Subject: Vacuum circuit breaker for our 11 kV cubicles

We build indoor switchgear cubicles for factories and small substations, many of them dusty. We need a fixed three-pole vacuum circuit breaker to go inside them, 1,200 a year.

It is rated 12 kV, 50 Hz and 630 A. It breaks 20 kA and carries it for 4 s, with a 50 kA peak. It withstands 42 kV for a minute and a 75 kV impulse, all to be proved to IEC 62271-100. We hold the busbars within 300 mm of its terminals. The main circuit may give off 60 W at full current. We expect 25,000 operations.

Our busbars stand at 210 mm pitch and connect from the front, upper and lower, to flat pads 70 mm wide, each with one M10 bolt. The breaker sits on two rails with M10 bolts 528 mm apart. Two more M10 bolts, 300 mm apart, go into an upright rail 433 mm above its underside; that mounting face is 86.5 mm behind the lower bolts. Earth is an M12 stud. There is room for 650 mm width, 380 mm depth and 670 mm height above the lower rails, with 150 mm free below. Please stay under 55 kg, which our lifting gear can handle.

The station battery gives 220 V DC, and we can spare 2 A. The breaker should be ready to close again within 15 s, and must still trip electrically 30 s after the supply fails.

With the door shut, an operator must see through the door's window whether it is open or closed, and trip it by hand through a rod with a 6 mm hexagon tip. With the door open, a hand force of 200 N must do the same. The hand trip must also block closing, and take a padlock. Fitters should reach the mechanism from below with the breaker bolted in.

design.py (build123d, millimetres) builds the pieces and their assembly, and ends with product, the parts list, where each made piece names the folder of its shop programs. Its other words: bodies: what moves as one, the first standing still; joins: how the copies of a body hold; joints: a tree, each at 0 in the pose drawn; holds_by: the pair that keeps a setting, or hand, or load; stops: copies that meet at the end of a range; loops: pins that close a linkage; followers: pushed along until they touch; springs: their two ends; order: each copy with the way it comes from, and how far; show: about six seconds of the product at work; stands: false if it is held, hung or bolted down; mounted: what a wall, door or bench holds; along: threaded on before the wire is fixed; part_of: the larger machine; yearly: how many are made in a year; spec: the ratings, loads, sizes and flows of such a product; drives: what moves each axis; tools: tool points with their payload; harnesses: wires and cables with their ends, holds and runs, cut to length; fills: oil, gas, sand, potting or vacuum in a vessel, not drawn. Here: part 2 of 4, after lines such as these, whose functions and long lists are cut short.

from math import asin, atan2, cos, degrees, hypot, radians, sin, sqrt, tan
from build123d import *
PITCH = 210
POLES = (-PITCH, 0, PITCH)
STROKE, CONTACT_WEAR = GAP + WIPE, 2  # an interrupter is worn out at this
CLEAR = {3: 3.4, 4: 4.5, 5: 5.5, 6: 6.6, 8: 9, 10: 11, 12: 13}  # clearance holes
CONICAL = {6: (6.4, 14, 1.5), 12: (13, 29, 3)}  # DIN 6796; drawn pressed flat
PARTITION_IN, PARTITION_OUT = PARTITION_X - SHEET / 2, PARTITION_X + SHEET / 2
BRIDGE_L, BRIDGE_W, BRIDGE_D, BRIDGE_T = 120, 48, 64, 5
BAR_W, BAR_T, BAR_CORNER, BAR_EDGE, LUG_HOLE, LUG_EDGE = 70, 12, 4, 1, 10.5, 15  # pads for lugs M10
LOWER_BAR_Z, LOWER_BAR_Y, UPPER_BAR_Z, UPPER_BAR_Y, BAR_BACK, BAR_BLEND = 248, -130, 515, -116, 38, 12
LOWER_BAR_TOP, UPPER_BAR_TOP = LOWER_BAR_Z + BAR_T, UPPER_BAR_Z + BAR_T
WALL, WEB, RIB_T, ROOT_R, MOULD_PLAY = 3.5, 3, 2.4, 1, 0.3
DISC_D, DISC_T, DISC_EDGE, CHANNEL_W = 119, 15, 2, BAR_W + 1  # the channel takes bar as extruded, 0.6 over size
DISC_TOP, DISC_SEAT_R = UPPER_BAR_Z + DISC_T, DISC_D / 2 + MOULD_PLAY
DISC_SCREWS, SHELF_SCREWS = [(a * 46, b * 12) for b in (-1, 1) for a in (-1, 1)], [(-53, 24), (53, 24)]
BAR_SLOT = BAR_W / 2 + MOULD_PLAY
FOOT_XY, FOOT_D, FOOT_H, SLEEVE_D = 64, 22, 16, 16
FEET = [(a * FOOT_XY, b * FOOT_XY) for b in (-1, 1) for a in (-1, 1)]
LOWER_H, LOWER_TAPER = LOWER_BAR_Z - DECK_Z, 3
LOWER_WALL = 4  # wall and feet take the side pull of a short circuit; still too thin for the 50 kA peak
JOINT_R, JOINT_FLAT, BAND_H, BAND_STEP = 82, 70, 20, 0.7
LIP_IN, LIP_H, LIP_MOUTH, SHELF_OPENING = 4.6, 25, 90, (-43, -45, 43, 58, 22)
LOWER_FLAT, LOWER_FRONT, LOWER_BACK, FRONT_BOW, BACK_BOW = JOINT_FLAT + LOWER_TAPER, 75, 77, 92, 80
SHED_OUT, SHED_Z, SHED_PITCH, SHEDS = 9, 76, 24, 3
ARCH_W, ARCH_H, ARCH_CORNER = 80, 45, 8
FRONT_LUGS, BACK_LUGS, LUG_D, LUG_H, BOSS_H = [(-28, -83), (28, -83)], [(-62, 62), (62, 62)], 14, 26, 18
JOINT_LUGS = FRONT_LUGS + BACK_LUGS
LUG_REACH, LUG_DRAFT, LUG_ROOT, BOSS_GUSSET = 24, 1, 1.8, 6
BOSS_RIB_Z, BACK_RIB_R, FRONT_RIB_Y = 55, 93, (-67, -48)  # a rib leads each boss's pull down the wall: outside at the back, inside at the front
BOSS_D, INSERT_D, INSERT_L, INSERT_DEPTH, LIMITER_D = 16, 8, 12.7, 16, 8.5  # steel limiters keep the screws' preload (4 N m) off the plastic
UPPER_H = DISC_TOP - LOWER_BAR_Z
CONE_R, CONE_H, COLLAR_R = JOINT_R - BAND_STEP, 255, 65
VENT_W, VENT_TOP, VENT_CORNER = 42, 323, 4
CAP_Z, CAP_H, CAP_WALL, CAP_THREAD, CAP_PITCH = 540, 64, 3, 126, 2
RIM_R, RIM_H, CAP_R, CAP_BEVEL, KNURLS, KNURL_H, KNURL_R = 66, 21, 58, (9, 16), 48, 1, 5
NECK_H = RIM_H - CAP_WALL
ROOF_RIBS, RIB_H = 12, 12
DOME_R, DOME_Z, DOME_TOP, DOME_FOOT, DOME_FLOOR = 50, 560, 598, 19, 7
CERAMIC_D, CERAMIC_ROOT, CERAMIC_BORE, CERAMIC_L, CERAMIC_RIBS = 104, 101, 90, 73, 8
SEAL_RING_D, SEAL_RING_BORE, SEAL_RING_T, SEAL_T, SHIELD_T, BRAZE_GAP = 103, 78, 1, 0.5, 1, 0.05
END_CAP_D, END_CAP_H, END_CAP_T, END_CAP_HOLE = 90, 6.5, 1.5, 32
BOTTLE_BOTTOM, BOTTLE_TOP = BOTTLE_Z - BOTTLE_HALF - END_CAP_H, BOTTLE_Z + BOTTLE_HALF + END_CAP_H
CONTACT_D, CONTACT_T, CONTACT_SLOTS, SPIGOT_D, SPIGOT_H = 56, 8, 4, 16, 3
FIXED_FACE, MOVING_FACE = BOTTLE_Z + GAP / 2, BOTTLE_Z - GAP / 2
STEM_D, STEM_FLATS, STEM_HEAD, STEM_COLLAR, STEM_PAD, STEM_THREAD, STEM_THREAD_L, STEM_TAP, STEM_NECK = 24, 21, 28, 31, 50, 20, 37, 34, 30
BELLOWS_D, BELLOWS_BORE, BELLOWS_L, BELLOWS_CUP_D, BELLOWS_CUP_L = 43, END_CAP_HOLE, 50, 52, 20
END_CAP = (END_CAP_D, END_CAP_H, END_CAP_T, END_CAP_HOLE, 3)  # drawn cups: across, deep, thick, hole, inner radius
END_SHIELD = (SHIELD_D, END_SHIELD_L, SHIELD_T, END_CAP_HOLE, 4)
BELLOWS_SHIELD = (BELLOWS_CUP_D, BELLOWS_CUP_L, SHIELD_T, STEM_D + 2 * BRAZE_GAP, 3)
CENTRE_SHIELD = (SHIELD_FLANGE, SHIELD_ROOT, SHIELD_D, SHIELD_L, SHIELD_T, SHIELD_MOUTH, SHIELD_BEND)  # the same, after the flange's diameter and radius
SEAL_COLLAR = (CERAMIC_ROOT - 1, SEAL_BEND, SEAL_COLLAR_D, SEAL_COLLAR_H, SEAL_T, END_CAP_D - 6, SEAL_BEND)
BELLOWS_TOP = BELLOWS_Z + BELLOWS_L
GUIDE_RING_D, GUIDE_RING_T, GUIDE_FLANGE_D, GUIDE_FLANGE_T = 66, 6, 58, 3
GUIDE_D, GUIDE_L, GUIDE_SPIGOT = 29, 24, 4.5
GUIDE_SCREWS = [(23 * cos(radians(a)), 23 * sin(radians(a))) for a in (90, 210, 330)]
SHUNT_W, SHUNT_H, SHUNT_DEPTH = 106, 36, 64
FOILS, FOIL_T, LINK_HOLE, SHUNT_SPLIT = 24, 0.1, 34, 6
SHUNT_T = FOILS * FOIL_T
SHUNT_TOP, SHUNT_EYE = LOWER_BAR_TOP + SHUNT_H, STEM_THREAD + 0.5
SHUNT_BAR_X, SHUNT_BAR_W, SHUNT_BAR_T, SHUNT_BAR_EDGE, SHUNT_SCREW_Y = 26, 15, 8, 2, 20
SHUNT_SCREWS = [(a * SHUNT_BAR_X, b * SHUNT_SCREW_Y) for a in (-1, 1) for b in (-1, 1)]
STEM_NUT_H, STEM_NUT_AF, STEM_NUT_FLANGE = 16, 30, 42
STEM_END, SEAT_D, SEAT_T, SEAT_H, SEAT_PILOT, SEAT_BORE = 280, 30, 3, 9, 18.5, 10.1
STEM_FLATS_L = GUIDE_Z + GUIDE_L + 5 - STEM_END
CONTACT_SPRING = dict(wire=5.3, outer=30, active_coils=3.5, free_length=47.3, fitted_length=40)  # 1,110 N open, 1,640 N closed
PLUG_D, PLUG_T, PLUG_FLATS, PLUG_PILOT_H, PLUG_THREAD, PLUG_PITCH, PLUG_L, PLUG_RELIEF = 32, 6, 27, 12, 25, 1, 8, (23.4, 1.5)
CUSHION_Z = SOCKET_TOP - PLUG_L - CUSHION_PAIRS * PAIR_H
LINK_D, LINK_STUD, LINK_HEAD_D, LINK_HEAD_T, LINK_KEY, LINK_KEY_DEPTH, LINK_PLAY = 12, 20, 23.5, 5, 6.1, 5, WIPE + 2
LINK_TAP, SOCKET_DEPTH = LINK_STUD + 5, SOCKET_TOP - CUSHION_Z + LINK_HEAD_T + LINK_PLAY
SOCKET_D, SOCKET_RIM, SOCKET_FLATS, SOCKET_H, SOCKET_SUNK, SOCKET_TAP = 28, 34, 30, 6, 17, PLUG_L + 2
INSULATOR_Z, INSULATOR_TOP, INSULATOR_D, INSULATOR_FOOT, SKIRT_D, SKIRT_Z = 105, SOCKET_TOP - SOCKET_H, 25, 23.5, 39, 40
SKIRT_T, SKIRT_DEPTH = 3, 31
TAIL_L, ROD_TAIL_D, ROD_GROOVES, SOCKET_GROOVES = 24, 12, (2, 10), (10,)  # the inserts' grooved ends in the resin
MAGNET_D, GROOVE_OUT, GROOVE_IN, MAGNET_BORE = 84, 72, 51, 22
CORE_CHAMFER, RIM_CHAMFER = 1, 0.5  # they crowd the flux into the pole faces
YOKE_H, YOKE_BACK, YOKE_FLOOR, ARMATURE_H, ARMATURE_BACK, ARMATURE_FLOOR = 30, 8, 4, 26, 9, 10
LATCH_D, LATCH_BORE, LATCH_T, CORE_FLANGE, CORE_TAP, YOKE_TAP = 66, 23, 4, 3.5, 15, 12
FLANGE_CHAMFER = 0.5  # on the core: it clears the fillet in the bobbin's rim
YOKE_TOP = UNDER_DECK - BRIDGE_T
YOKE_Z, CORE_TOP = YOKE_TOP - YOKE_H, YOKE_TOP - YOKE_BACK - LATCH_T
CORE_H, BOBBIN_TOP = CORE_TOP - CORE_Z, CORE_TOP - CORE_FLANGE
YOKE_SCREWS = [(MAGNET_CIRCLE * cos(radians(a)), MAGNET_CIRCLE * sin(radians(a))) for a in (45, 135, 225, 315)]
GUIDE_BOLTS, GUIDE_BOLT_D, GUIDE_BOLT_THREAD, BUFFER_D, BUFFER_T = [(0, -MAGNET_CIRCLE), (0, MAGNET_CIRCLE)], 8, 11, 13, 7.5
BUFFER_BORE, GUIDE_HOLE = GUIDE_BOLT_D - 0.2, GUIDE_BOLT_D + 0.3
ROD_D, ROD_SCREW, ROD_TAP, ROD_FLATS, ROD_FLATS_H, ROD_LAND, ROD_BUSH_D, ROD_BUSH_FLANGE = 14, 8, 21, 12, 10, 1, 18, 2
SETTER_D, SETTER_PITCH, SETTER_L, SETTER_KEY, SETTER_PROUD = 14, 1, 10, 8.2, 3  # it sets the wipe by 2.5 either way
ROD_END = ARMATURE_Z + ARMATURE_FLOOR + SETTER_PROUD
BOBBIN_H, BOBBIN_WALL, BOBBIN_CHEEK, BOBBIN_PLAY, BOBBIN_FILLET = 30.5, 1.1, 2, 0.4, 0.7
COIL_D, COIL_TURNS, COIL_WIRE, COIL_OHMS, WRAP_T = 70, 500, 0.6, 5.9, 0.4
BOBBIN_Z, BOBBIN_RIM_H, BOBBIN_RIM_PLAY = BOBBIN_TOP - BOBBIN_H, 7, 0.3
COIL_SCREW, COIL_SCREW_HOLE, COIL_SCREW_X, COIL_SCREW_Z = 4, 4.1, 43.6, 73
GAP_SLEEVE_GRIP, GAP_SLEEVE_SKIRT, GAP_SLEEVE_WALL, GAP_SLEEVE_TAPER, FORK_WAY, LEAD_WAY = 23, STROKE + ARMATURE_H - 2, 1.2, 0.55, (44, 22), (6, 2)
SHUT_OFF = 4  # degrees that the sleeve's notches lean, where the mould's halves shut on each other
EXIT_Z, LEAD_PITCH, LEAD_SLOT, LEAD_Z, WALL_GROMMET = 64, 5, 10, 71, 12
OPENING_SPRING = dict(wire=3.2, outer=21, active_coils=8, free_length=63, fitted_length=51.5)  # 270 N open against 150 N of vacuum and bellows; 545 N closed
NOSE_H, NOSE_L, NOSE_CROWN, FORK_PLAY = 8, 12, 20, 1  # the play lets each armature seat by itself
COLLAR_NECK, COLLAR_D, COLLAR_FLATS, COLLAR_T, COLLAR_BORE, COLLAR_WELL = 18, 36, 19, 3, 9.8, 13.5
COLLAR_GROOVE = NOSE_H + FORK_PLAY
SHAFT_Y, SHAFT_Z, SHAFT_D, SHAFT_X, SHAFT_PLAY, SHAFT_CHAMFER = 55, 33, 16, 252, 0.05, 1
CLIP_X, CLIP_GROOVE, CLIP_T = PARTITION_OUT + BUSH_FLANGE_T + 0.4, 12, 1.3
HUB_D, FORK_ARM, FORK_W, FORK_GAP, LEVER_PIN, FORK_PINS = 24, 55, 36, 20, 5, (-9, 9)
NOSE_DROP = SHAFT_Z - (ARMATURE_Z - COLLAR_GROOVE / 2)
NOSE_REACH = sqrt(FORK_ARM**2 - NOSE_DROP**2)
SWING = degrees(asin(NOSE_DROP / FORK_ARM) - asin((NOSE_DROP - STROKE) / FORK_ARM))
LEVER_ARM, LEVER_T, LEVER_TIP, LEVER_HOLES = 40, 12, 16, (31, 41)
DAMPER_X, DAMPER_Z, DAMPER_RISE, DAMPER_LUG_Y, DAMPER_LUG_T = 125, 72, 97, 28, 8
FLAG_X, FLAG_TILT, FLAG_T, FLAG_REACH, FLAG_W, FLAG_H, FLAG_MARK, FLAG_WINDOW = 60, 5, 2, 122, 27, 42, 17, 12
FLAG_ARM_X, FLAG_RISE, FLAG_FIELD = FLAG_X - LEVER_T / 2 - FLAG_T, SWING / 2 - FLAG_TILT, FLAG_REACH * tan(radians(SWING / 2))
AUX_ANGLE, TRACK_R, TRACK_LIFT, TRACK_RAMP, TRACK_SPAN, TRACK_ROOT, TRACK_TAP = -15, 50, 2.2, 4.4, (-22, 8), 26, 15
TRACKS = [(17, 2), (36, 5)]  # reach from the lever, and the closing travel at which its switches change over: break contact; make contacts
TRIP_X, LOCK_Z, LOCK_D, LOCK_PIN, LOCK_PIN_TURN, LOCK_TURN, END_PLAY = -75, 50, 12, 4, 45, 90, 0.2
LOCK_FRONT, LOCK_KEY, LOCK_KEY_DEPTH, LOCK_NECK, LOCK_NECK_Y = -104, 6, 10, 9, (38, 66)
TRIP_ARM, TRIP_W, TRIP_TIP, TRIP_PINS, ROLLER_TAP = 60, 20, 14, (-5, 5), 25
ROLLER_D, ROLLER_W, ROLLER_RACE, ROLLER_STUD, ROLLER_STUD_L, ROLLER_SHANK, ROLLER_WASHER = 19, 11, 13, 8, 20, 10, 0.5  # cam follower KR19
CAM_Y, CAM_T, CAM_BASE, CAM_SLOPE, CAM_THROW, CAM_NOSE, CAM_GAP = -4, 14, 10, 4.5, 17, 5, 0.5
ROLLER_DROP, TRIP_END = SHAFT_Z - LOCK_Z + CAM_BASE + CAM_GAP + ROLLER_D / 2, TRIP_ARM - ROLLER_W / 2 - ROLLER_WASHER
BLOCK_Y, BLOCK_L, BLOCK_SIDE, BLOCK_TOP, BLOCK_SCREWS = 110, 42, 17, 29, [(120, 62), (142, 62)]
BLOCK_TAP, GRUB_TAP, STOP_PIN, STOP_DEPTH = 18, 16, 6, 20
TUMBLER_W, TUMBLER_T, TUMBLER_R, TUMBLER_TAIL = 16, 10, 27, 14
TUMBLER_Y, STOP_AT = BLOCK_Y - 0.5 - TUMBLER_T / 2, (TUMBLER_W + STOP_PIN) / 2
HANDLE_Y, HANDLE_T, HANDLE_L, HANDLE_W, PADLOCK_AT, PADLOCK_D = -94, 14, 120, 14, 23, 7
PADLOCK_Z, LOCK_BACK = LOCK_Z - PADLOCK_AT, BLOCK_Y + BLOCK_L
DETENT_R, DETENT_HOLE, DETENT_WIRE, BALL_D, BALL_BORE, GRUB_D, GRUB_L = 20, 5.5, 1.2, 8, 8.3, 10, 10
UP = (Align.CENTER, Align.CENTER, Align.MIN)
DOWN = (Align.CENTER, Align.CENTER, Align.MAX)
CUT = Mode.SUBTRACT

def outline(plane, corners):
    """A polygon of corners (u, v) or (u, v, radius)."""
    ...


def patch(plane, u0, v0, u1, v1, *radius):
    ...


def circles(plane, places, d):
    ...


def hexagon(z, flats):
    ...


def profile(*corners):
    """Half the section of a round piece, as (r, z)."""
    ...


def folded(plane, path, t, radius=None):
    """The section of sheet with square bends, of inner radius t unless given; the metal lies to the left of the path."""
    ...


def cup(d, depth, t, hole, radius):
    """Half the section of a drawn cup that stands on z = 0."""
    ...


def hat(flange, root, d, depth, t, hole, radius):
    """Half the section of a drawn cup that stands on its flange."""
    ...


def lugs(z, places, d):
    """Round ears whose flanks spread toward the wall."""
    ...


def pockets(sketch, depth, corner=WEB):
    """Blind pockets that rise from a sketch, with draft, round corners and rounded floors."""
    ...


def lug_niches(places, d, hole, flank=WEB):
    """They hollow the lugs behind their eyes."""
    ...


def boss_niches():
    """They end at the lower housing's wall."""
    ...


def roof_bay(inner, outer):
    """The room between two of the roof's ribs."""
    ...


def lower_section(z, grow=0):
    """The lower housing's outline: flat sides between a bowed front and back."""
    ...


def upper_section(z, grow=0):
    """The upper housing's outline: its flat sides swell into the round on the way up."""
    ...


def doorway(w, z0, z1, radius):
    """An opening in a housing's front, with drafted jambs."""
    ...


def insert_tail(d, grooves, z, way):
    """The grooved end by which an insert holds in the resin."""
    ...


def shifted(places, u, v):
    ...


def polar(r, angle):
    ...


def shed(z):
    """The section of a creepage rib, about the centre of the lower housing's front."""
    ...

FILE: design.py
def make_lower_housing():
    """Its shelf carries the lower terminal; the lip centres the upper housing and bars the way through the joint."""
    with BuildPart() as housing:
        shelf, joint, mouth = LOWER_H - WEB, Pos(0, 0, LOWER_H), LIP_MOUTH / 2
        extrude(lugs(LOWER_H, JOINT_LUGS, BOSS_D), -2 * BOSS_H)  # bosses for the inserts, sloped underneath
        revolve(profile((0, 0), (100, 0), (100, LOWER_H - BOSS_H + 3), (70, LOWER_H - BOSS_H - BOSS_GUSSET), (0, LOWER_H / 2)), Axis.Z, mode=CUT)
        extrude(lugs(0, FEET, FOOT_D), FOOT_H)
        with BuildPart():  # bead round the air arch
            extrude(doorway(ARCH_W + 2 * WEB, 0, ARCH_H + WEB, ARCH_CORNER + WEB), 2 * JOINT_R)
            extrude(lower_section(0, WALL), LOWER_H, mode=Mode.INTERSECT)
        revolve(profile((0, shelf - 2), (JOINT_R, shelf + 0.3), (JOINT_R, LOWER_H), (0, LOWER_H)), Axis.Z)
        loft([lower_section(0), lower_section(LOWER_H)], ruled=True)
        fillet(housing.edges(Select.NEW), LUG_ROOT)
        root, head = LOWER_BACK - LOWER_WALL, LOWER_H - BOSS_H + 2
        for x, y in BACK_LUGS:
            diagonal = Plane((0, 0, 0), x_dir=(x, y, 0), z_dir=(y, -x, 0))
            extrude(outline(diagonal, [(root, BOSS_RIB_Z), (BACK_RIB_R, head), (root, head)]), WEB / 2, both=True)
            fillet(housing.edges(Select.NEW), WEB / 2)
        for k in range(SHEDS):
            revolve(shed(SHED_Z + k * SHED_PITCH), Axis((0, FRONT_BOW - LOWER_FRONT, 0), (0, 0, 1)), 110)
        flank = [(LOWER_FLAT - LOWER_TAPER / 3, LOWER_H / 3), (JOINT_FLAT, LOWER_H), (PITCH, LOWER_H), (PITCH, LOWER_H / 3)]
        for s in (-1, 1):  # the flats run through sheds and flange
            extrude(outline(Plane.XZ, [(s * x, z) for x, z in flank]), JOINT_R, both=True, mode=CUT)
        with BuildPart(mode=CUT) as hollow:
            loft([lower_section(0, -LOWER_WALL), lower_section(shelf, -LOWER_WALL)], ruled=True)
            fillet(hollow.edges().filter_by_position(Axis.Z, 1, shelf - 1), LOWER_WALL / 2)
            wall, crest = FRONT_RIB_Y
            for x, _ in FRONT_LUGS:
                loft([patch(Plane.XY.offset(z), x - t / 2, wall - 2, x + t / 2, y) for z, t, y in ((BOSS_RIB_Z, 1.7, wall), (shelf + 1, WALL, crest))], mode=CUT)
                fillet(hollow.edges(Select.NEW).filter_by_position(Axis.Z, 1, shelf - 1), ROOT_R)
            fillet(hollow.edges().group_by(Axis.Z)[-1], ROOT_R)
        with BuildSketch(Plane.XY.offset(LOWER_H)):  # lip
            add(lower_section(0, -LOWER_TAPER - LIP_IN))
            add(lower_section(0, -LOWER_TAPER - LIP_IN - WEB), mode=CUT)
        extrude(amount=LIP_H, taper=1)
        fillet(housing.edges(Select.LAST).filter_by_position(Axis.Z, shelf, LOWER_H + 1), ROOT_R)
        extrude(joint * outline(Plane.XZ, [(-mouth, 0), (mouth, 0), (mouth + 2, LIP_H), (-mouth - 2, LIP_H)]), JOINT_R, mode=CUT)
        extrude(patch(Plane.XY.offset(shelf), *SHELF_OPENING), WEB, taper=2, mode=CUT)
        extrude(circles(Plane.XY.offset(shelf), SHELF_SCREWS, LIMITER_D + 0.2), WEB, mode=CUT)
        extrude(doorway(ARCH_W, 0, ARCH_H, ARCH_CORNER), 2 * JOINT_R, mode=CUT)
        extrude(circles(Plane.XY, FEET, SLEEVE_D + 0.5), FOOT_H, taper=0.7, mode=CUT)
        add(pockets(lug_niches(FEET, FOOT_D, SLEEVE_D, WALL), FOOT_H - LOWER_WALL, 1.5 * ROOT_R), mode=CUT)
        add(joint * Rot(0, 180, 0) * pockets(boss_niches(), BOSS_H, 1.2 * ROOT_R), mode=CUT)
        extrude(circles(Plane.XY.offset(LOWER_H), JOINT_LUGS, INSERT_D), -INSERT_DEPTH, mode=CUT)
    return housing.part


def terminal_notch():
    return outline(Plane.XZ, [(-BAR_SLOT - 0.3, 0), (BAR_SLOT + 0.3, 0), (BAR_SLOT, BAR_T, ROOT_R), (-BAR_SLOT, BAR_T, ROOT_R)])


def terminal_slot():
    return patch(Plane.XZ, -BAR_SLOT - 1, UPPER_BAR_Z - LOWER_BAR_Z - 1, BAR_SLOT + 1, UPPER_BAR_TOP - LOWER_BAR_Z + 1, 3)


def make_upper_housing():
    with BuildPart() as housing:
        roof, shoulder, top = UPPER_H + WEB, CAP_Z - LOWER_BAR_Z - 0.5, CAP_Z + NECK_H - LOWER_BAR_Z
        hub, neck = DOME_FOOT + 1.5, CAP_THREAD / 2
        extrude(lugs(0, JOINT_LUGS, LUG_D), LUG_H)
        loft([upper_section(0), upper_section(CONE_H)], ruled=True)
        fillet(housing.edges(Select.NEW), LUG_ROOT + BAND_STEP)
        loft([upper_section(0, BAND_STEP), upper_section(BAND_H - 2, BAND_STEP), upper_section(BAND_H + 2, -BAND_STEP)], ruled=True)  # band round the joint
        loft([upper_section(0, BAND_STEP - WALL), upper_section(WEB, -WALL), upper_section(CONE_H, -WALL)], ruled=True, mode=CUT)
        bay = Pos(0, 0, roof + RIB_H + 2) * Rot(180, 0, 0) * pockets(roof_bay(hub + WEB, neck - WEB - 0.1), RIB_H + 2, 1.3 * ROOT_R)
        with BuildPart():  # the ribbed roof carries the contact force to the wall
            revolve(profile((hub, UPPER_H), (DISC_SEAT_R, UPPER_H, ROOT_R), (COLLAR_R - WALL, CONE_H), (COLLAR_R, CONE_H), (neck, shoulder), (neck, top, CAP_WALL / 2),
                            (neck - WEB + 0.3, top), (neck - WEB + 0.1, roof + RIB_H, ROOT_R), (hub + 0.3, roof + RIB_H)), Axis.Z)
            with PolarLocations(0, ROOF_RIBS):
                add(bay, mode=CUT)
            extrude(circles(Plane.XY.offset(UPPER_H), DISC_SCREWS, LIMITER_D + 0.2), WEB, mode=CUT)
        for opening in (terminal_slot(), terminal_notch(), doorway(VENT_W, 0, VENT_TOP - LOWER_BAR_Z, VENT_CORNER)):
            extrude(opening, 2 * JOINT_R, mode=CUT)
        extrude(circles(Plane.XY, JOINT_LUGS, LIMITER_D + 0.6), LUG_H, taper=0.5, mode=CUT)
        add(pockets(lug_niches(JOINT_LUGS, LUG_D, LIMITER_D), LUG_H - WEB), mode=CUT)
    return housing.part


def make_cap():
    with BuildPart() as cap:
        crown, (inward, down), rim = CAP_R - 0.8, CAP_BEVEL, RIM_R + KNURL_H
        revolve(profile((CAP_THREAD / 2, 0), (rim + 0.3, 0), (rim, RIM_H, 2), (CAP_R, RIM_H, 2), (crown, CAP_H - down, 15), (crown - inward, CAP_H, 10),
                        (0, CAP_H), (0, CAP_H - CAP_WALL), (crown - inward - 1.8, CAP_H - CAP_WALL, 10 - CAP_WALL), (crown - CAP_WALL, CAP_H - down - 0.8, 15 - CAP_WALL),
                        (CAP_R - CAP_WALL, NECK_H, 2 + CAP_WALL), (CAP_THREAD / 2, NECK_H, CAP_WALL / 2)), Axis.Z)
        with PolarLocations(RIM_R + KNURL_R, KNURLS, start_angle=180 / KNURLS):
            Cone(KNURL_R - 0.2, KNURL_R + 0.2, RIM_H + 1, align=UP, mode=CUT)
    return cap.part


def make_heat_dome():
    """It spreads the fixed stem's heat and rounds off the field over the live screws."""
    with BuildPart() as dome:
        top, rim, well = DOME_TOP - DISC_TOP, DOME_Z - DISC_TOP, CONICAL[12][1] / 2 + 1
        revolve(profile((CLEAR[12] / 2, 0), (DOME_FOOT, 0), (DOME_FOOT + 1.5, top - 3, 2), (DOME_R - 4, top - 3, 12), (DOME_R - 3, rim), (DOME_R, rim),
                        (DOME_R - 1, top, 15), (well + 2, top, 2), (well, DOME_FLOOR, 0.8), (CLEAR[12] / 2 + 0.4, DOME_FLOOR)), Axis.Z)
    return dome.part


def make_foot_sleeve():
    with BuildPart() as sleeve:
        Cylinder(SLEEVE_D / 2, FOOT_H, align=UP)
        chamfer(sleeve.edges().filter_by(GeomType.CIRCLE), 0.4)
        Hole(CLEAR[10] / 2)
    return sleeve.part


def make_upper_terminal():
    with BuildPart() as bar:
        extrude(patch(Plane.XY, -BAR_W / 2, UPPER_BAR_Y, BAR_W / 2, BAR_BACK, BAR_CORNER), BAR_T)
        fillet(bar.edges().filter_by(Plane.XY), BAR_EDGE)
        for places, d in (([(0, UPPER_BAR_Y + LUG_EDGE)], LUG_HOLE), ([(0, 0)], CLEAR[12])):
            extrude(circles(Plane.XY, places, d), BAR_T, mode=CUT)
    return bar.part


def make_terminal_disc():  # apart from the terminal, so that both go into the housing
    """It centres the interrupter in the housing and bears on the roof; the upper terminal lies in its channel."""
    with BuildPart() as disc:
        Cylinder(DISC_D / 2, DISC_T, align=UP)
        fillet(disc.edges().filter_by(GeomType.CIRCLE), DISC_EDGE)
        Box(CHANNEL_W, 2 * DISC_D, BAR_T, align=UP, mode=CUT)
        Hole(CLEAR[12] / 2)
        with Locations(*DISC_SCREWS):
            Hole(3)
    return disc.part


def make_lower_terminal():
    with BuildPart() as plate:
        with BuildSketch() as face:
            add(lower_section(0, -LOWER_TAPER - LIP_IN - WEB - MOULD_PLAY))
            split(bisect_by=Plane.XZ.offset(-BAR_BACK))
            fillet(face.vertices(), BAR_BLEND)
            add(patch(Plane.XY, -BAR_W / 2, LOWER_BAR_Y, BAR_W / 2, 0, BAR_CORNER))
            fillet([face.vertices().sort_by_distance((s * BAR_W / 2, -LOWER_FRONT, 0))[0] for s in (-1, 1)], BAR_BLEND)
        extrude(amount=BAR_T)
        fillet(plate.edges().filter_by(Plane.XY), BAR_EDGE)
        for places, d in (([(0, LOWER_BAR_Y + LUG_EDGE)], LUG_HOLE), ([(0, 0)], LINK_HOLE), (SHUNT_SCREWS + FRONT_LUGS, CLEAR[6]), (SHELF_SCREWS, 6)):
            extrude(circles(Plane.XY, places, d), BAR_T, mode=CUT)
    return plate.part


def make_shunt():
    """A pack of foils bent to a loop; its middle and its two ends are press-welded solid, and in the bows each foil flexes by itself."""
    with BuildPart() as shunt:
        with BuildSketch(Plane.XZ):  # the foils are drawn as one band
            with Locations((0, SHUNT_H / 2)):
                SlotOverall(SHUNT_W, SHUNT_H)
                SlotOverall(SHUNT_W - 2 * SHUNT_T, SHUNT_H - 2 * SHUNT_T, mode=CUT)
            Rectangle(SHUNT_SPLIT, SHUNT_H, mode=CUT)
        extrude(amount=SHUNT_DEPTH / 2, both=True)
        extrude(circles(Plane.XY, [(0, 0)], SHUNT_EYE), SHUNT_H, mode=CUT)
        extrude(circles(Plane.XY, [(0, 0)], LINK_HOLE), SHUNT_T, mode=CUT)
        extrude(circles(Plane.XY, SHUNT_SCREWS, CLEAR[6]), SHUNT_T, mode=CUT)
    return shunt.part


def make_shunt_bar():
    """Its round edges spare the foils."""
    with BuildPart() as bar:
        Box(SHUNT_BAR_W, SHUNT_DEPTH - 4, SHUNT_BAR_T, align=UP)
        fillet(bar.edges().filter_by(Axis.Y), SHUNT_BAR_EDGE)
        with Locations((0, -SHUNT_SCREW_Y), (0, SHUNT_SCREW_Y)):
            Hole(3)
    return bar.part


def make_stem_nut():
    with BuildPart() as nut:
        Cylinder(STEM_NUT_FLANGE / 2, 3, align=UP)
        fillet(nut.edges().filter_by(GeomType.CIRCLE), 1)
        extrude(hexagon(0, STEM_NUT_AF), STEM_NUT_H)
        Hole(STEM_THREAD / 2)
    return nut.part


# ================================================================ vacuum interrupter
def make_ceramic():
    with BuildPart() as tube:
        pitch, root, crest = CERAMIC_L / CERAMIC_RIBS, CERAMIC_ROOT / 2, CERAMIC_D / 2
        flank, hollow = root + (crest - root) / 4, pitch / 8
        with BuildSketch(Plane.XZ):
            with BuildLine():
                Polyline((root, CERAMIC_L), (CERAMIC_BORE / 2, CERAMIC_L), (CERAMIC_BORE / 2, 0), (root, 0))
                for k in range(CERAMIC_RIBS):
                    z = k * pitch
                    TangentArc((root, z), (flank, z + hollow), tangent=(0, 1))
                    ThreePointArc((flank, z + hollow), (crest, z + pitch / 2), (flank, z + pitch - hollow))
                    TangentArc((root, z + pitch), (flank, z + pitch - hollow), tangent=(0, -1))
            make_face()
        revolve(axis=Axis.Z)
    return tube.part


def ring(d, bore, h):
    with BuildPart() as part:
        Cylinder(d / 2, h, align=UP)
        Hole(bore / 2)
    return part.part


def make_seal_ring():
    """The only metal between the ceramics. Dead soft from the furnace, it stretches as it and the shield on its inner edge shrink."""
    return ring(SEAL_RING_D, SEAL_RING_BORE, SEAL_RING_T)


def make_centre_shield():
    """One half; the two are brazed to the seal ring, inside the ceramics' bore and clear of it."""
    with BuildPart() as shield:
        revolve(hat(*CENTRE_SHIELD), Axis.Z)
    return shield.part


def make_seal_collar():
    """It lies on the ceramic's open end, centred by the furnace's fixture; its thin wall gives as the end cap shrinks."""
    with BuildPart() as collar:
        revolve(hat(*SEAL_COLLAR), Axis.Z)
    return collar.part


def make_end_cap():
    with BuildPart() as cap:
        revolve(cup(*END_CAP), Axis.Z)
    return cap.part


def make_end_shield():
    with BuildPart() as shield:
        revolve(cup(*END_SHIELD), Axis.Z)
    return shield.part


def make_bellows_shield():
    with BuildPart() as shield:
        revolve(cup(*BELLOWS_SHIELD), Axis.Z)
    return shield.part


def make_bellows():
    """Brazed to the lower end shield and to the shield on the moving stem, it lets the stem into the vacuum."""
    return ring(BELLOWS_D, BELLOWS_BORE, BELLOWS_L)  # the room that its folds fill


def make_moving_contact(hand=1):
    """Its curved slots bend the current so that the arc runs round the rim."""
    with BuildPart() as contact:
        r = CONTACT_D / 2
        revolve(profile((0, SPIGOT_H), (SPIGOT_D / 2, SPIGOT_H), (SPIGOT_D / 2, 0), (r, 0, 1.5), (r, CONTACT_T - 1, 2), (r - 8, CONTACT_T),
                        (10, CONTACT_T), (9, CONTACT_T - 1), (0, CONTACT_T - 1)), Axis.Z)
        with BuildSketch() as petals:
            Circle(r + 0.2)
            with PolarLocations(0, CONTACT_SLOTS):
                SlotArc(Edge.make_three_point_arc((13, 0), (15, 14 * hand), (3, 30 * hand)), 3, mode=CUT)
            fillet([v for v in petals.vertices() if hypot(v.X, v.Y) > r and abs(v.Y) > 0.1], 2)
        extrude(amount=CONTACT_T, mode=Mode.INTERSECT)
    return contact.part


def make_fixed_contact():
    return make_moving_contact(hand=-1)


def make_fixed_stem():
    """z = 0 is the face that bears on the upper terminal."""
    with BuildPart() as stem:
        pad, end, neck, spigot = BOTTLE_TOP - UPPER_BAR_Z, FIXED_FACE + CONTACT_T - UPPER_BAR_Z, END_CAP_HOLE / 2 - BRAZE_GAP, SPIGOT_D / 2 - BRAZE_GAP
        revolve(profile((0, 0), (STEM_PAD / 2, 0, 1), (STEM_PAD / 2, pad), (neck, pad), (neck, -STEM_NECK), (STEM_HEAD / 2, -STEM_NECK - 3), (STEM_HEAD / 2, end),
                        (spigot, end), (spigot, end - SPIGOT_H + 0.1), (0, end - SPIGOT_H + 0.1)), Axis.Z)
        Cylinder(6, STEM_TAP, align=DOWN, mode=CUT)
    return stem.part


def make_moving_stem():
    with BuildPart() as stem:
        head, top, spigot = BELLOWS_TOP + SHIELD_T - STEM_END, MOVING_FACE - CONTACT_T - STEM_END, SPIGOT_D / 2 - BRAZE_GAP
        revolve(profile((0, 0), (STEM_THREAD / 2 - 1, 0), (STEM_THREAD / 2, 1), (STEM_THREAD / 2, STEM_THREAD_L), (STEM_D / 2 - 1, STEM_THREAD_L),
                        (STEM_D / 2, STEM_THREAD_L + 1), (STEM_D / 2, head), (STEM_COLLAR / 2, head), (STEM_COLLAR / 2, head + 3), (STEM_HEAD / 2, head + 5),
                        (STEM_HEAD / 2, top), (spigot, top), (spigot, top + SPIGOT_H - 0.1), (0, top + SPIGOT_H - 0.1)), Axis.Z)
        for s in (-1, 1):  # flats that keep torque off the bellows
            extrude(patch(Plane.XY, s * STEM_FLATS / 2, -STEM_D, s * STEM_D, STEM_D), STEM_FLATS_L, mode=CUT)
        Cylinder(5, LINK_TAP, align=UP, mode=CUT)
    return stem.part


def make_guide_ring():
    """Its spigot centres end cap, end shield and bellows on the guide."""
    with BuildPart() as seat:
        r, spigot, top = GUIDE_RING_D / 2, END_CAP_HOLE / 2 - BRAZE_GAP, GUIDE_RING_T + GUIDE_SPIGOT
        revolve(profile((GUIDE_D / 2, 0), (r - 3, 0), (r, 3), (r, GUIDE_RING_T), (spigot, GUIDE_RING_T), (spigot, top - 0.5), (spigot - 0.5, top),
                        (GUIDE_D / 2, top)), Axis.Z)
        extrude(circles(Plane.XY, GUIDE_SCREWS, 4), GUIDE_RING_T, mode=CUT)
    return seat.part


def make_guide_bush():
    """Keyed to the stem's flats; contact wear is measured from the tab."""
    with BuildPart() as bush:
        Cylinder(GUIDE_FLANGE_D / 2, GUIDE_FLANGE_T, align=DOWN)
        Cone(GUIDE_D / 2 - 0.05, GUIDE_D / 2 - 0.35, GUIDE_L, align=UP)
        extrude(patch(Plane.XY, -11, -37, 11, 0), -GUIDE_FLANGE_T)
        extrude(patch(Plane.XY.offset(-GUIDE_FLANGE_T), -11, -37, 11, -34), -13, taper=1)
        with BuildSketch(Plane.XY.offset(-GUIDE_FLANGE_T)):
            Circle(STEM_D / 2 + 0.37)
            Rectangle(STEM_FLATS + 0.74, 2 * STEM_D, mode=Mode.INTERSECT)
        extrude(amount=GUIDE_FLANGE_T + GUIDE_L, taper=0.55, mode=CUT)
        extrude(circles(Plane.XY, GUIDE_SCREWS, CLEAR[4]), -GUIDE_FLANGE_T, mode=CUT)
    return bush.part


# ================================================================ contact spring and drive insulator
def coil_spring(wire, outer, fitted_length, **_):  # the room that its coils fill
    return ring(outer, outer - 2 * wire, fitted_length)


def make_contact_spring():
    return coil_spring(**CONTACT_SPRING)


def make_spring_seat():
    """The link's shoulder clamps it to the end of the stem."""
    with BuildPart() as seat:
        Cylinder(SEAT_D / 2, SEAT_T, align=DOWN)
        Cylinder(SEAT_PILOT / 2, SEAT_H, align=DOWN)
        Hole(SEAT_BORE / 2)
    return seat.part


def make_spring_link():
    """Screwed two diameters deep into the moving stem, at 12 N m with thread locker; its head holds the contact spring's preload through the cushion."""
    with BuildPart() as link:
        head, r = CUSHION_Z - STEM_END, LINK_D / 2 - 0.04
        end = head - LINK_HEAD_T
        revolve(profile((0, LINK_STUD), (4, LINK_STUD), (5, LINK_STUD - 1), (5, -SEAT_H), (r, -SEAT_H), (r, head), (LINK_HEAD_D / 2, head),
                        (LINK_HEAD_D / 2, end + 1), (LINK_HEAD_D / 2 - 1, end), (0, end)), Axis.Z)
        extrude(circles(Plane.XY.offset(end), [(0, 0)], LINK_KEY), LINK_KEY_DEPTH + 2, mode=CUT)
        extrude(hexagon(end, LINK_KEY), LINK_KEY_DEPTH, mode=CUT)
    return link.part


def make_socket_plug():
    """It guides the link, between the contact spring above and the cushion below."""
    with BuildPart() as plug:
        (root, relief), r, top = PLUG_RELIEF, PLUG_THREAD / 2, PLUG_T + PLUG_PILOT_H
        revolve(profile((LINK_D / 2, -PLUG_L), (r - 0.6, -PLUG_L), (r, 0.6 - PLUG_L), (r, -relief), (root / 2, -relief), (root / 2, 0), (PLUG_D / 2, 0),
                        (PLUG_D / 2, PLUG_T, 1), (SEAT_PILOT / 2, PLUG_T), (SEAT_PILOT / 2, top, 1), (LINK_D / 2, top)), Axis.Z)
        Box(PLUG_FLATS, 2 * PLUG_D, 4 * top, mode=Mode.INTERSECT)  # spanner flats
    return plug.part


def make_insulator_socket():
    """A cup in the insulator's head; the link's head sinks into it over the wipe."""
    with BuildPart() as socket:
        revolve(profile((0, 0), (SOCKET_RIM / 2, 0), (SOCKET_RIM / 2, SOCKET_H, 1), (0, SOCKET_H)), Axis.Z)
        Box(SOCKET_FLATS, 2 * SOCKET_RIM, 4 * SOCKET_H, mode=Mode.INTERSECT)  # spanner flats
        Cylinder(SOCKET_D / 2, SOCKET_SUNK, align=DOWN)
        revolve(insert_tail(SOCKET_D, SOCKET_GROOVES, -SOCKET_SUNK, -1), Axis.Z)
        for d, depth in ((PLUG_THREAD - PLUG_PITCH, SOCKET_DEPTH), (PLUG_THREAD, SOCKET_TAP)):
            extrude(circles(Plane.XY.offset(SOCKET_H), [(0, 0)], d), -depth, mode=CUT)
    return socket.part

def make_drive_insulator():
    """Its skirt hangs round the shank like a bell and keeps a stretch of the creepage path free of dust."""
    with BuildPart() as insulator:
        length, rim, crotch = INSULATOR_TOP - INSULATOR_Z, SKIRT_D / 2, SKIRT_Z + SKIRT_DEPTH
        revolve(profile((0, 0), (INSULATOR_FOOT / 2, 0, 1.5), (INSULATOR_D / 2, crotch, 1.7), (rim - SKIRT_T - 0.4, crotch, 1.7), (rim - SKIRT_T, SKIRT_Z, 1.2),
                        (rim, SKIRT_Z, 1.2), (rim - 0.5, length, 1.5), (0, length)), Axis.Z)
        revolve(insert_tail(ROD_TAIL_D, ROD_GROOVES, 0, 1), Axis.Z, mode=CUT)
        extrude(circles(Plane.XY.offset(length), [(0, 0)], SOCKET_D), -SOCKET_SUNK, mode=CUT)
        revolve(insert_tail(SOCKET_D, SOCKET_GROOVES, length - SOCKET_SUNK, -1), Axis.Z, mode=CUT)
    return insulator.part


def make_drive_rod():
    """z = 0 is the foot of the insulator. Its flats stand over the deck: a spanner through the arch keeps the rod screw's torque off the resin."""
    with BuildPart() as rod:
        end, r = ROD_END - INSULATOR_Z, ROD_D / 2 - 0.04
        revolve(profile((0, 0), (r, 0), (r, end + 0.8), (r - 0.4, end), (0, end)), Axis.Z)
        revolve(insert_tail(ROD_TAIL_D, ROD_GROOVES, 0, 1), Axis.Z)
        extrude(circles(Plane.XY.offset(end), [(0, 0)], ROD_SCREW), ROD_TAP, mode=CUT)
        for s in (-1, 1):
            extrude(patch(Plane.XY.offset(-ROD_LAND), s * ROD_FLATS / 2, -ROD_D, s * ROD_D, ROD_D), -ROD_FLATS_H, mode=CUT)
    return rod.part


# ================================================================ magnetic actuator
def pole_face(outer, inner, z, chamfer):
    """The corners of a ring-shaped pole, from the outside in; the chamfer's sign is the way that it faces."""
    c = abs(chamfer)
    return [(outer / 2, z - chamfer), (outer / 2 - c, z), (inner / 2 + c, z), (inner / 2, z - chamfer)]


def make_yoke():
    """The coil's leads slide up the slot in its rim."""
    with BuildPart() as yoke:
        r, bore = MAGNET_D / 2, MAGNET_BORE / 2
        revolve(profile((ROD_BUSH_D / 2, 0), (r - 1, 0), (r, -1), *pole_face(MAGNET_D, GROOVE_OUT, -YOKE_H, -RIM_CHAMFER), (GROOVE_OUT / 2, -YOKE_BACK),
                        (bore, -YOKE_BACK), (bore, -YOKE_FLOOR), (ROD_BUSH_D / 2, -YOKE_FLOOR)), Axis.Z)
        extrude(patch(Plane.XY.offset(-YOKE_H), -LEAD_SLOT / 2, 0, LEAD_SLOT / 2, MAGNET_D), BOBBIN_TOP - YOKE_Z, mode=CUT)
        extrude(circles(Plane.YZ, [(0, COIL_SCREW_Z - YOKE_TOP)], COIL_SCREW), r, both=True, mode=CUT)
        with Locations(*YOKE_SCREWS):
            Hole(CLEAR[6] / 2)
    return yoke.part


def make_latch_magnet():
    """Magnetised along its axis, it lies between yoke and core; the yoke screws clamp the three."""
    with BuildPart() as magnet:
        Cylinder(LATCH_D / 2, LATCH_T, align=UP)
        Hole(LATCH_BORE / 2)
        with Locations(*YOKE_SCREWS):
            Hole(CLEAR[6] / 2)
    return magnet.part


def make_core():
    with BuildPart() as core:
        neck = CORE_H - CORE_FLANGE
        revolve(profile((MAGNET_BORE / 2, CORE_H), (LATCH_D / 2, CORE_H), (LATCH_D / 2, neck + FLANGE_CHAMFER), (LATCH_D / 2 - FLANGE_CHAMFER, neck),
                        (GROOVE_IN / 2, neck), *pole_face(GROOVE_IN, MAGNET_BORE, 0, -CORE_CHAMFER)), Axis.Z)
        extrude(circles(Plane.XY.offset(CORE_H), YOKE_SCREWS, 6), -YOKE_TAP, mode=CUT)
        extrude(circles(Plane.XY, GUIDE_BOLTS, 6), CORE_TAP, mode=CUT)
    return core.part


def make_armature():
    with BuildPart() as armature:
        r = MAGNET_D / 2
        revolve(profile((SETTER_D / 2, 0), (r - 1, 0), (r, 1), *pole_face(MAGNET_D, GROOVE_OUT, ARMATURE_H, RIM_CHAMFER), (GROOVE_OUT / 2, ARMATURE_BACK),
                        (GROOVE_IN / 2, ARMATURE_BACK), *pole_face(GROOVE_IN, MAGNET_BORE, ARMATURE_H, CORE_CHAMFER), (MAGNET_BORE / 2, ARMATURE_FLOOR),
                        (SETTER_D / 2, ARMATURE_FLOOR)), Axis.Z)
        extrude(circles(Plane.XY, GUIDE_BOLTS, GUIDE_HOLE), ARMATURE_H, mode=CUT)
    return armature.part


def make_wipe_adjuster():
    """The rod stands on it and the rod screw locks it; with that screw out, a key turns it from below."""
    with BuildPart() as adjuster:
        Cylinder(SETTER_D / 2, SETTER_L, align=DOWN)
        chamfer(adjuster.edges().filter_by(GeomType.CIRCLE), 0.6)
        extrude(hexagon(0, SETTER_KEY), -SETTER_L, mode=CUT)
    return adjuster.part


def gap_sleeve_section():
    grip, t, hem = MAGNET_D / 2 + MOULD_PLAY, GAP_SLEEVE_WALL, -GAP_SLEEVE_SKIRT
    skirt = grip + GAP_SLEEVE_TAPER
    return profile((grip, GAP_SLEEVE_GRIP), (skirt, hem), (skirt + t, hem), (grip + t, GAP_SLEEVE_GRIP))


def lead_way():
    """A notch that holds the leads off the yoke's slot."""
    wide, sill = LEAD_WAY
    mouth = wide / 2 + (GAP_SLEEVE_GRIP - sill) * tan(radians(SHUT_OFF))
    return outline(Plane.XZ, [(-wide / 2, sill, 2), (wide / 2, sill, 2), (mouth, GAP_SLEEVE_GRIP), (-mouth, GAP_SLEEVE_GRIP)])


def fork_way():
    """A notch in the skirt, through which the fork reaches the armature."""
    (wide, high), hem = FORK_WAY, -GAP_SLEEVE_SKIRT
    head = wide / 2 - high * tan(radians(SHUT_OFF))
    return outline(Plane.XZ, [(-wide / 2, hem), (wide / 2, hem), (head, hem + high, 3), (-head, hem + high, 3)])


def make_gap_sleeve(drilled=True):
    """It keeps iron dust and fingers from between the pole faces, and from under the falling armature."""
    with BuildPart() as sleeve:
        revolve(gap_sleeve_section(), Axis.Z)
        extrude(fork_way(), -MAGNET_D, mode=CUT)
        extrude(lead_way(), -MAGNET_D, mode=CUT)
        if drilled:
            extrude(circles(Plane.YZ, [(0, COIL_SCREW_Z - YOKE_Z)], CLEAR[COIL_SCREW]), MAGNET_D, both=True, mode=CUT)
    return sleeve.part


def bobbin_section():
    r0, r1, t, top = GROOVE_IN / 2 + BOBBIN_PLAY, COIL_D / 2, BOBBIN_CHEEK, BOBBIN_H + BOBBIN_RIM_H
    inner, outer = LATCH_D / 2 + BOBBIN_RIM_PLAY, GROOVE_OUT / 2 - BOBBIN_RIM_PLAY
    return profile((r0, 0), (r1, 0), (r1, t - 0.2), (r0 + BOBBIN_WALL, t, BOBBIN_FILLET), (r0 + BOBBIN_WALL, BOBBIN_H - t, BOBBIN_FILLET), (r1, BOBBIN_H - t + 0.2),
                   (r1, BOBBIN_H), (outer, BOBBIN_H + t), (outer, top), (inner + 0.1, top), (inner, BOBBIN_H, BOBBIN_FILLET), (r0 - 0.3, BOBBIN_H))


def make_bobbin():
    """Its rim reaches up round the core's flange; two screws through the gap sleeve and the yoke's wall peg it there."""
    with BuildPart() as bobbin:
        revolve(bobbin_section(), Axis.Z)
        extrude(circles(Plane.YZ, [(0, COIL_SCREW_Z - BOBBIN_Z)], COIL_SCREW_HOLE), MAGNET_D, both=True, mode=CUT)
    return bobbin.part


def make_coil():
    with BuildPart() as coil:
        bore, top = GROOVE_IN / 2 + BOBBIN_PLAY + BOBBIN_WALL, BOBBIN_H - 2 * BOBBIN_CHEEK
        revolve(profile((bore, 0, BOBBIN_FILLET), (COIL_D / 2, 0), (COIL_D / 2, top), (bore, top, BOBBIN_FILLET)), Axis.Z)
    return coil.part


def make_coil_wrap():
    """Eight turns of polyester film over winding and cheeks; the leads are bound in under it."""
    with BuildPart() as wrap:
        Cylinder(COIL_D / 2 + WRAP_T, BOBBIN_H, align=UP)
        Hole(COIL_D / 2)
        extrude(circles(Plane.XZ, [(0, EXIT_Z - BOBBIN_Z)], LEAD_PITCH + 3), -COIL_D, mode=CUT)
    return wrap.part


def make_opening_spring():
    return coil_spring(**OPENING_SPRING)


def make_rod_bush():
    """It guides the rod, seats the opening spring and centres the yoke in its bridge."""
    with BuildPart() as bush:
        r, top = ROD_BUSH_D / 2 + 0.02, YOKE_FLOOR + BRIDGE_T
        revolve(profile((ROD_D / 2, -ROD_BUSH_FLANGE), (MAGNET_BORE / 2 - 0.4, -ROD_BUSH_FLANGE), (MAGNET_BORE / 2 - 0.4, 0), (r, 0), (r, top - 0.8),
                        (r - 0.4, top), (ROD_D / 2 + 0.5, top), (ROD_D / 2, top - 0.8)), Axis.Z)
    return bush.part


def make_buffer():
    """The armature comes to rest on it once the dampers have taken its speed."""
    return ring(BUFFER_D, BUFFER_BORE, BUFFER_T)


def make_drive_collar():
    with BuildPart() as collar:
        Cylinder(COLLAR_D / 2, COLLAR_T, align=UP)
        Box(COLLAR_D, COLLAR_FLATS, COLLAR_T, align=UP, mode=Mode.INTERSECT)
        Cylinder(COLLAR_NECK / 2, COLLAR_T + COLLAR_GROOVE, align=UP)
        Hole(COLLAR_BORE / 2)
        Cylinder(COLLAR_WELL / 2, ROD_SCREW, align=UP, mode=CUT)
    return collar.part


# ================================================================ synchronising shaft
LEVERS = [(-DAMPER_X, DAMPER_RISE), (DAMPER_X, DAMPER_RISE), (FLAG_X, FLAG_RISE)]  # place along the shaft, and angle
SHAFT_PINS = [(x + u, 0) for x in POLES for u in FORK_PINS] + [(TRIP_X + u, SWING) for u in TRIP_PINS] + LEVERS


def make_synchronising_shaft():
    with BuildPart() as shaft:
        extrude(circles(Plane.YZ, [(0, 0)], SHAFT_D - SHAFT_PLAY), SHAFT_X, both=True)
        chamfer(shaft.edges().filter_by(GeomType.CIRCLE), SHAFT_CHAMFER)
        for s in (-1, 1):
            revolve(patch(Plane.XY, s * CLIP_X, CLIP_GROOVE / 2, s * (CLIP_X + CLIP_T + 0.05), SHAFT_D), Axis.X, mode=CUT)
        with Locations(*[Location((x, 0, 0), (angle, 0, 0)) for x, angle in SHAFT_PINS]):
            Cylinder(LEVER_PIN / 2, HUB_D, mode=CUT)
    return shaft.part


def make_fork():
    """Its two noses run between the armature and the drive collar, crowned so widely that they dent neither."""
    with BuildPart() as fork:
        y, z, hub, half = -NOSE_REACH, -NOSE_DROP, HUB_D / 2, NOSE_L / 2
        edge = NOSE_H / 2 - NOSE_CROWN + sqrt(NOSE_CROWN**2 - half**2)
        with BuildSketch(Plane.YZ) as side:
            with BuildLine():
                for s in (-1, 1):
                    ThreePointArc((y - half, z + s * edge), (y, z + s * NOSE_H / 2), (y + half, z + s * edge))
                    Line((y + s * half, z - edge), (y + s * half, z + edge))
            make_face()
            add(outline(Plane.XY, [(y + half, z + edge), (y + half, z - edge), (y + 11, z - 1.5, 5), (y + 24, z - 7, 10), (6, z - 8, 10), (hub - 2, 0),
                                   (-8, 0), (-8, z + 2.5, 3)]))
            Circle(hub)
            fillet(side.vertices().sort_by_distance((-8, -9, 0))[0], 3)
        extrude(amount=FORK_W / 2, both=True)
        extrude(patch(Plane.XY, -FORK_GAP / 2, -2 * FORK_ARM, FORK_GAP / 2, -hub - 4, 5), FORK_ARM, both=True, mode=CUT)
        extrude(circles(Plane.YZ, [(0, 0)], SHAFT_D), FORK_W, both=True, mode=CUT)
        with Locations(*[(u, 0) for u in FORK_PINS]):
            Hole(LEVER_PIN / 2)
    return fork.part


def make_shaft_lever():
    with BuildPart() as lever:
        hub, tip = HUB_D / 2, LEVER_TIP / 2
        s = (hub - tip) / LEVER_ARM
        c = sqrt(1 - s * s)
        with BuildSketch(Plane.YZ):
            with BuildLine():
                ThreePointArc((hub * s, hub * c), (-hub, 0), (hub * s, -hub * c))
                ThreePointArc((LEVER_ARM + tip * s, tip * c), (LEVER_ARM + tip, 0), (LEVER_ARM + tip * s, -tip * c))
                for side in (-c, c):
                    Line((hub * s, hub * side), (LEVER_ARM + tip * s, tip * side))
            make_face()
            Circle(SHAFT_D / 2, mode=CUT)
            with Locations(*[(u, 0) for u in LEVER_HOLES]):
                Circle(CLEAR[4] / 2, mode=CUT)
        extrude(amount=LEVER_T / 2, both=True)
        Hole(LEVER_PIN / 2)
    return lever.part


def make_flag_arm():
    """It shows the door a ring for open and a bar for closed."""
    with BuildPart() as arm:
        tail, half, root = LEVER_HOLES[1] + 6, 6, FLAG_REACH - 3 * FLAG_T
        extrude(outline(Plane.YZ, [(-root, -half), (0, -14, 20), (tail, -half, 3), (tail, half, 3), (0, 14, 20), (-root, half)]), FLAG_T)
        extrude(folded(Plane.XY, [(0, -root), (0, -FLAG_REACH), (FLAG_W, -FLAG_REACH)], FLAG_T), half, both=True)
        face = Plane.XZ.offset(FLAG_REACH)
        extrude(patch(face, 3 * FLAG_T, -FLAG_H / 2, FLAG_W, FLAG_H / 2, 2), -FLAG_T)
        extrude(circles(face, [(FLAG_MARK, FLAG_FIELD)], 8), -FLAG_T, mode=CUT)
        extrude(patch(face, FLAG_MARK - 1.25, -FLAG_FIELD - 4, FLAG_MARK + 1.25, -FLAG_FIELD + 4, 1), -FLAG_T, mode=CUT)
        for places, d in (([(0, 0)], SHAFT_D + 0.5), ([(u, 0) for u in LEVER_HOLES], CLEAR[4])):
            extrude(circles(Plane.YZ, places, d), FLAG_T, mode=CUT)
    return arm.part


def cam_track(travel):
    """Two dwells and the ramp between them, which passes the switches at this closing travel."""
    ramp, (low, high), crest = AUX_ANGLE - FLAG_RISE + SWING * travel / STROKE, TRACK_SPAN, TRACK_R + TRACK_LIFT
    foot, head = polar(TRACK_R, ramp - TRACK_RAMP / 2), polar(crest, ramp + TRACK_RAMP / 2)
    with BuildSketch(Plane.YZ) as sketch:
        with BuildLine():
            Polyline(polar(crest, high), (TRACK_ROOT, 6), (TRACK_ROOT, -6), polar(TRACK_R, low))
            RadiusArc(polar(TRACK_R, low), foot, -TRACK_R)
            Line(foot, head)
            RadiusArc(head, polar(crest, high), -crest)
        make_face()
        fillet(sketch.vertices().sort_by_distance((*foot, 0))[0], 4.5)
    return sketch.sketch


def make_switch_cam():
    """No switch says open while the contacts touch, and overshoot only runs along the dwell."""
    with BuildPart() as cam:
        for reach, travel in TRACKS:
            extrude(cam_track(travel), reach)
        extrude(circles(Plane.YZ, [(u, 0) for u in LEVER_HOLES], 4), TRACK_TAP, mode=CUT)
    return cam.part


# ================================================================ hand trip and interlock
LOCK_PINS = (CAM_Y, TUMBLER_Y, HANDLE_Y + HANDLE_T / 2)
ACROSS_LOCK = Rot(0, LOCK_PIN_TURN, 0)


def make_trip_lever():
    """It lies level when the breaker is closed, with its roller under the cam. The stud's plain shank sits in a seat 8 H7, with the thread behind it."""
    with BuildPart() as lever:
        hub, half = HUB_D / 2, TRIP_TIP / 2
        with BuildSketch(Plane.YZ):
            with BuildLine():
                ThreePointArc((0, -hub), (hub, 0), polar(hub, 98))
                Polyline(polar(hub, 98), (-TRIP_END, half - ROLLER_DROP), (-TRIP_END, -half - ROLLER_DROP), (0, -hub))
            make_face()
            Circle(SHAFT_D / 2, mode=CUT)
        extrude(amount=TRIP_W / 2, both=True)
        extrude(circles(Plane.XZ.offset(TRIP_END), [(0, -ROLLER_DROP)], ROLLER_STUD), -ROLLER_TAP, mode=CUT)
        with Locations(*[(u, 0) for u in TRIP_PINS]):
            Hole(LEVER_PIN / 2)
    return lever.part


def make_interlock_block():
    with BuildPart() as block:
        wall, side = -PARTITION_IN - TRIP_X, BLOCK_SIDE
        extrude(outline(Plane.XZ, [(wall, -7, 2), (-13, -7, 6.5), (-13, -side, 2), (side, -side, 2), (side, 0, 2), (9, BLOCK_TOP, 2), (wall, BLOCK_TOP, 2)]), -BLOCK_L)
        for place, d, depth in (((0, 0), LOCK_D, BLOCK_L), ((0, DETENT_R), BALL_BORE, BLOCK_L), ((STOP_AT, -STOP_AT), STOP_PIN, STOP_DEPTH)):
            extrude(circles(Plane.XZ, [place], d), -depth, mode=CUT)
        extrude(circles(Plane.XZ.offset(-BLOCK_L), [(0, DETENT_R)], GRUB_D), GRUB_TAP, mode=CUT)
        extrude(circles(Plane.YZ.offset(wall), shifted(BLOCK_SCREWS, -BLOCK_Y, -LOCK_Z), 8), BLOCK_TAP, mode=CUT)
    return block.part


def make_interlock_shaft():
    """The hexagon socket in its front end takes the operating rod of the cubicle's door; its neck passes the trip lever's hub."""
    with BuildPart() as shaft:
        extrude(circles(Plane.XZ.offset(-LOCK_FRONT), [(0, 0)], LOCK_D - SHAFT_PLAY), LOCK_FRONT - LOCK_BACK)
        chamfer(shaft.edges().filter_by(GeomType.CIRCLE), SHAFT_CHAMFER)
        revolve(patch(Plane.XY, LOCK_NECK / 2, LOCK_NECK_Y[0], LOCK_D, LOCK_NECK_Y[1]), Axis.Y, mode=CUT)
        extrude(circles(Plane.XZ.offset(-LOCK_FRONT), [(0, 0)], LOCK_KEY + 0.1), -LOCK_KEY_DEPTH - 2, mode=CUT)
        extrude(Plane.XZ * hexagon(-LOCK_FRONT, LOCK_KEY + 0.1), -LOCK_KEY_DEPTH, mode=CUT)
        with Locations(*[Pos(0, y) * ACROSS_LOCK for y in LOCK_PINS]):
            Hole(LOCK_PIN / 2)
    return shaft.part


def make_trip_cam():
    """A slow rise of 3 breaks the latches in the first half of the turn; the nose ends at dead centre and blocks closing."""
    with BuildPart() as cam:
        with BuildSketch(Plane.XZ) as face:
            for reach, r in ((CAM_SLOPE, CAM_BASE), (CAM_THROW, CAM_NOSE)):
                SlotCenterPoint((reach / 2, 0), (reach, 0), 2 * r)
            fillet(face.vertices().filter_by_position(Axis.X, CAM_BASE, CAM_THROW - 1), 6.5)
            Circle(LOCK_D / 2, mode=CUT)
        extrude(amount=CAM_T / 2, both=True)
        with Locations(ACROSS_LOCK):
            Hole(LOCK_PIN / 2)
    return cam.part


def make_switch_lever():
    """A quadrant with two seats for the detent ball; its lower edge presses the interlock switch in service, its side and tail meet the stop pin."""
    with BuildPart() as lever:
        half = TUMBLER_W / 2
        with BuildSketch(Plane.XZ) as face:
            Circle(TUMBLER_R)
            add(outline(Plane.XY, [(half, -TUMBLER_TAIL), (half, 2 * TUMBLER_R), (-2 * TUMBLER_R, -half), (-half, -half), (-half, -TUMBLER_TAIL)]), mode=Mode.INTERSECT)
            Circle(HUB_D / 2)
            fillet(face.vertices(), 1.5)
            Circle(LOCK_D / 2, mode=CUT)
            with PolarLocations(DETENT_R, 2, 90, 2 * LOCK_TURN):
                Circle(DETENT_HOLE / 2, mode=CUT)
        extrude(amount=TUMBLER_T / 2, both=True)
        with Locations(ACROSS_LOCK):
            Hole(LOCK_PIN / 2)
    return lever.part


def make_trip_handle():
    """In service it lies along the middle window and points at the flag; pushed down, it hangs beside the padlock lug."""
    with BuildPart() as handle:
        with BuildSketch(Plane.XZ) as face:
            Circle(HUB_D / 2)
            SlotCenterPoint((HANDLE_L / 2, 0), (HANDLE_L, 0), HANDLE_W)
            fillet(face.vertices().filter_by_position(Axis.X, 1, HUB_D), 8)
        extrude(amount=HANDLE_T / 2, both=True)
        chamfer(handle.edges().group_by(Axis.Y)[0] + handle.edges().group_by(Axis.Y)[-1], 1)
        extrude(circles(Plane.XZ, [(0, 0)], LOCK_D), HANDLE_T, both=True, mode=CUT)
        with Locations(ACROSS_LOCK):
            Hole(LOCK_PIN / 2)
        with Locations((PADLOCK_AT, 0)):
            Hole(PADLOCK_D / 2)
    return handle.part
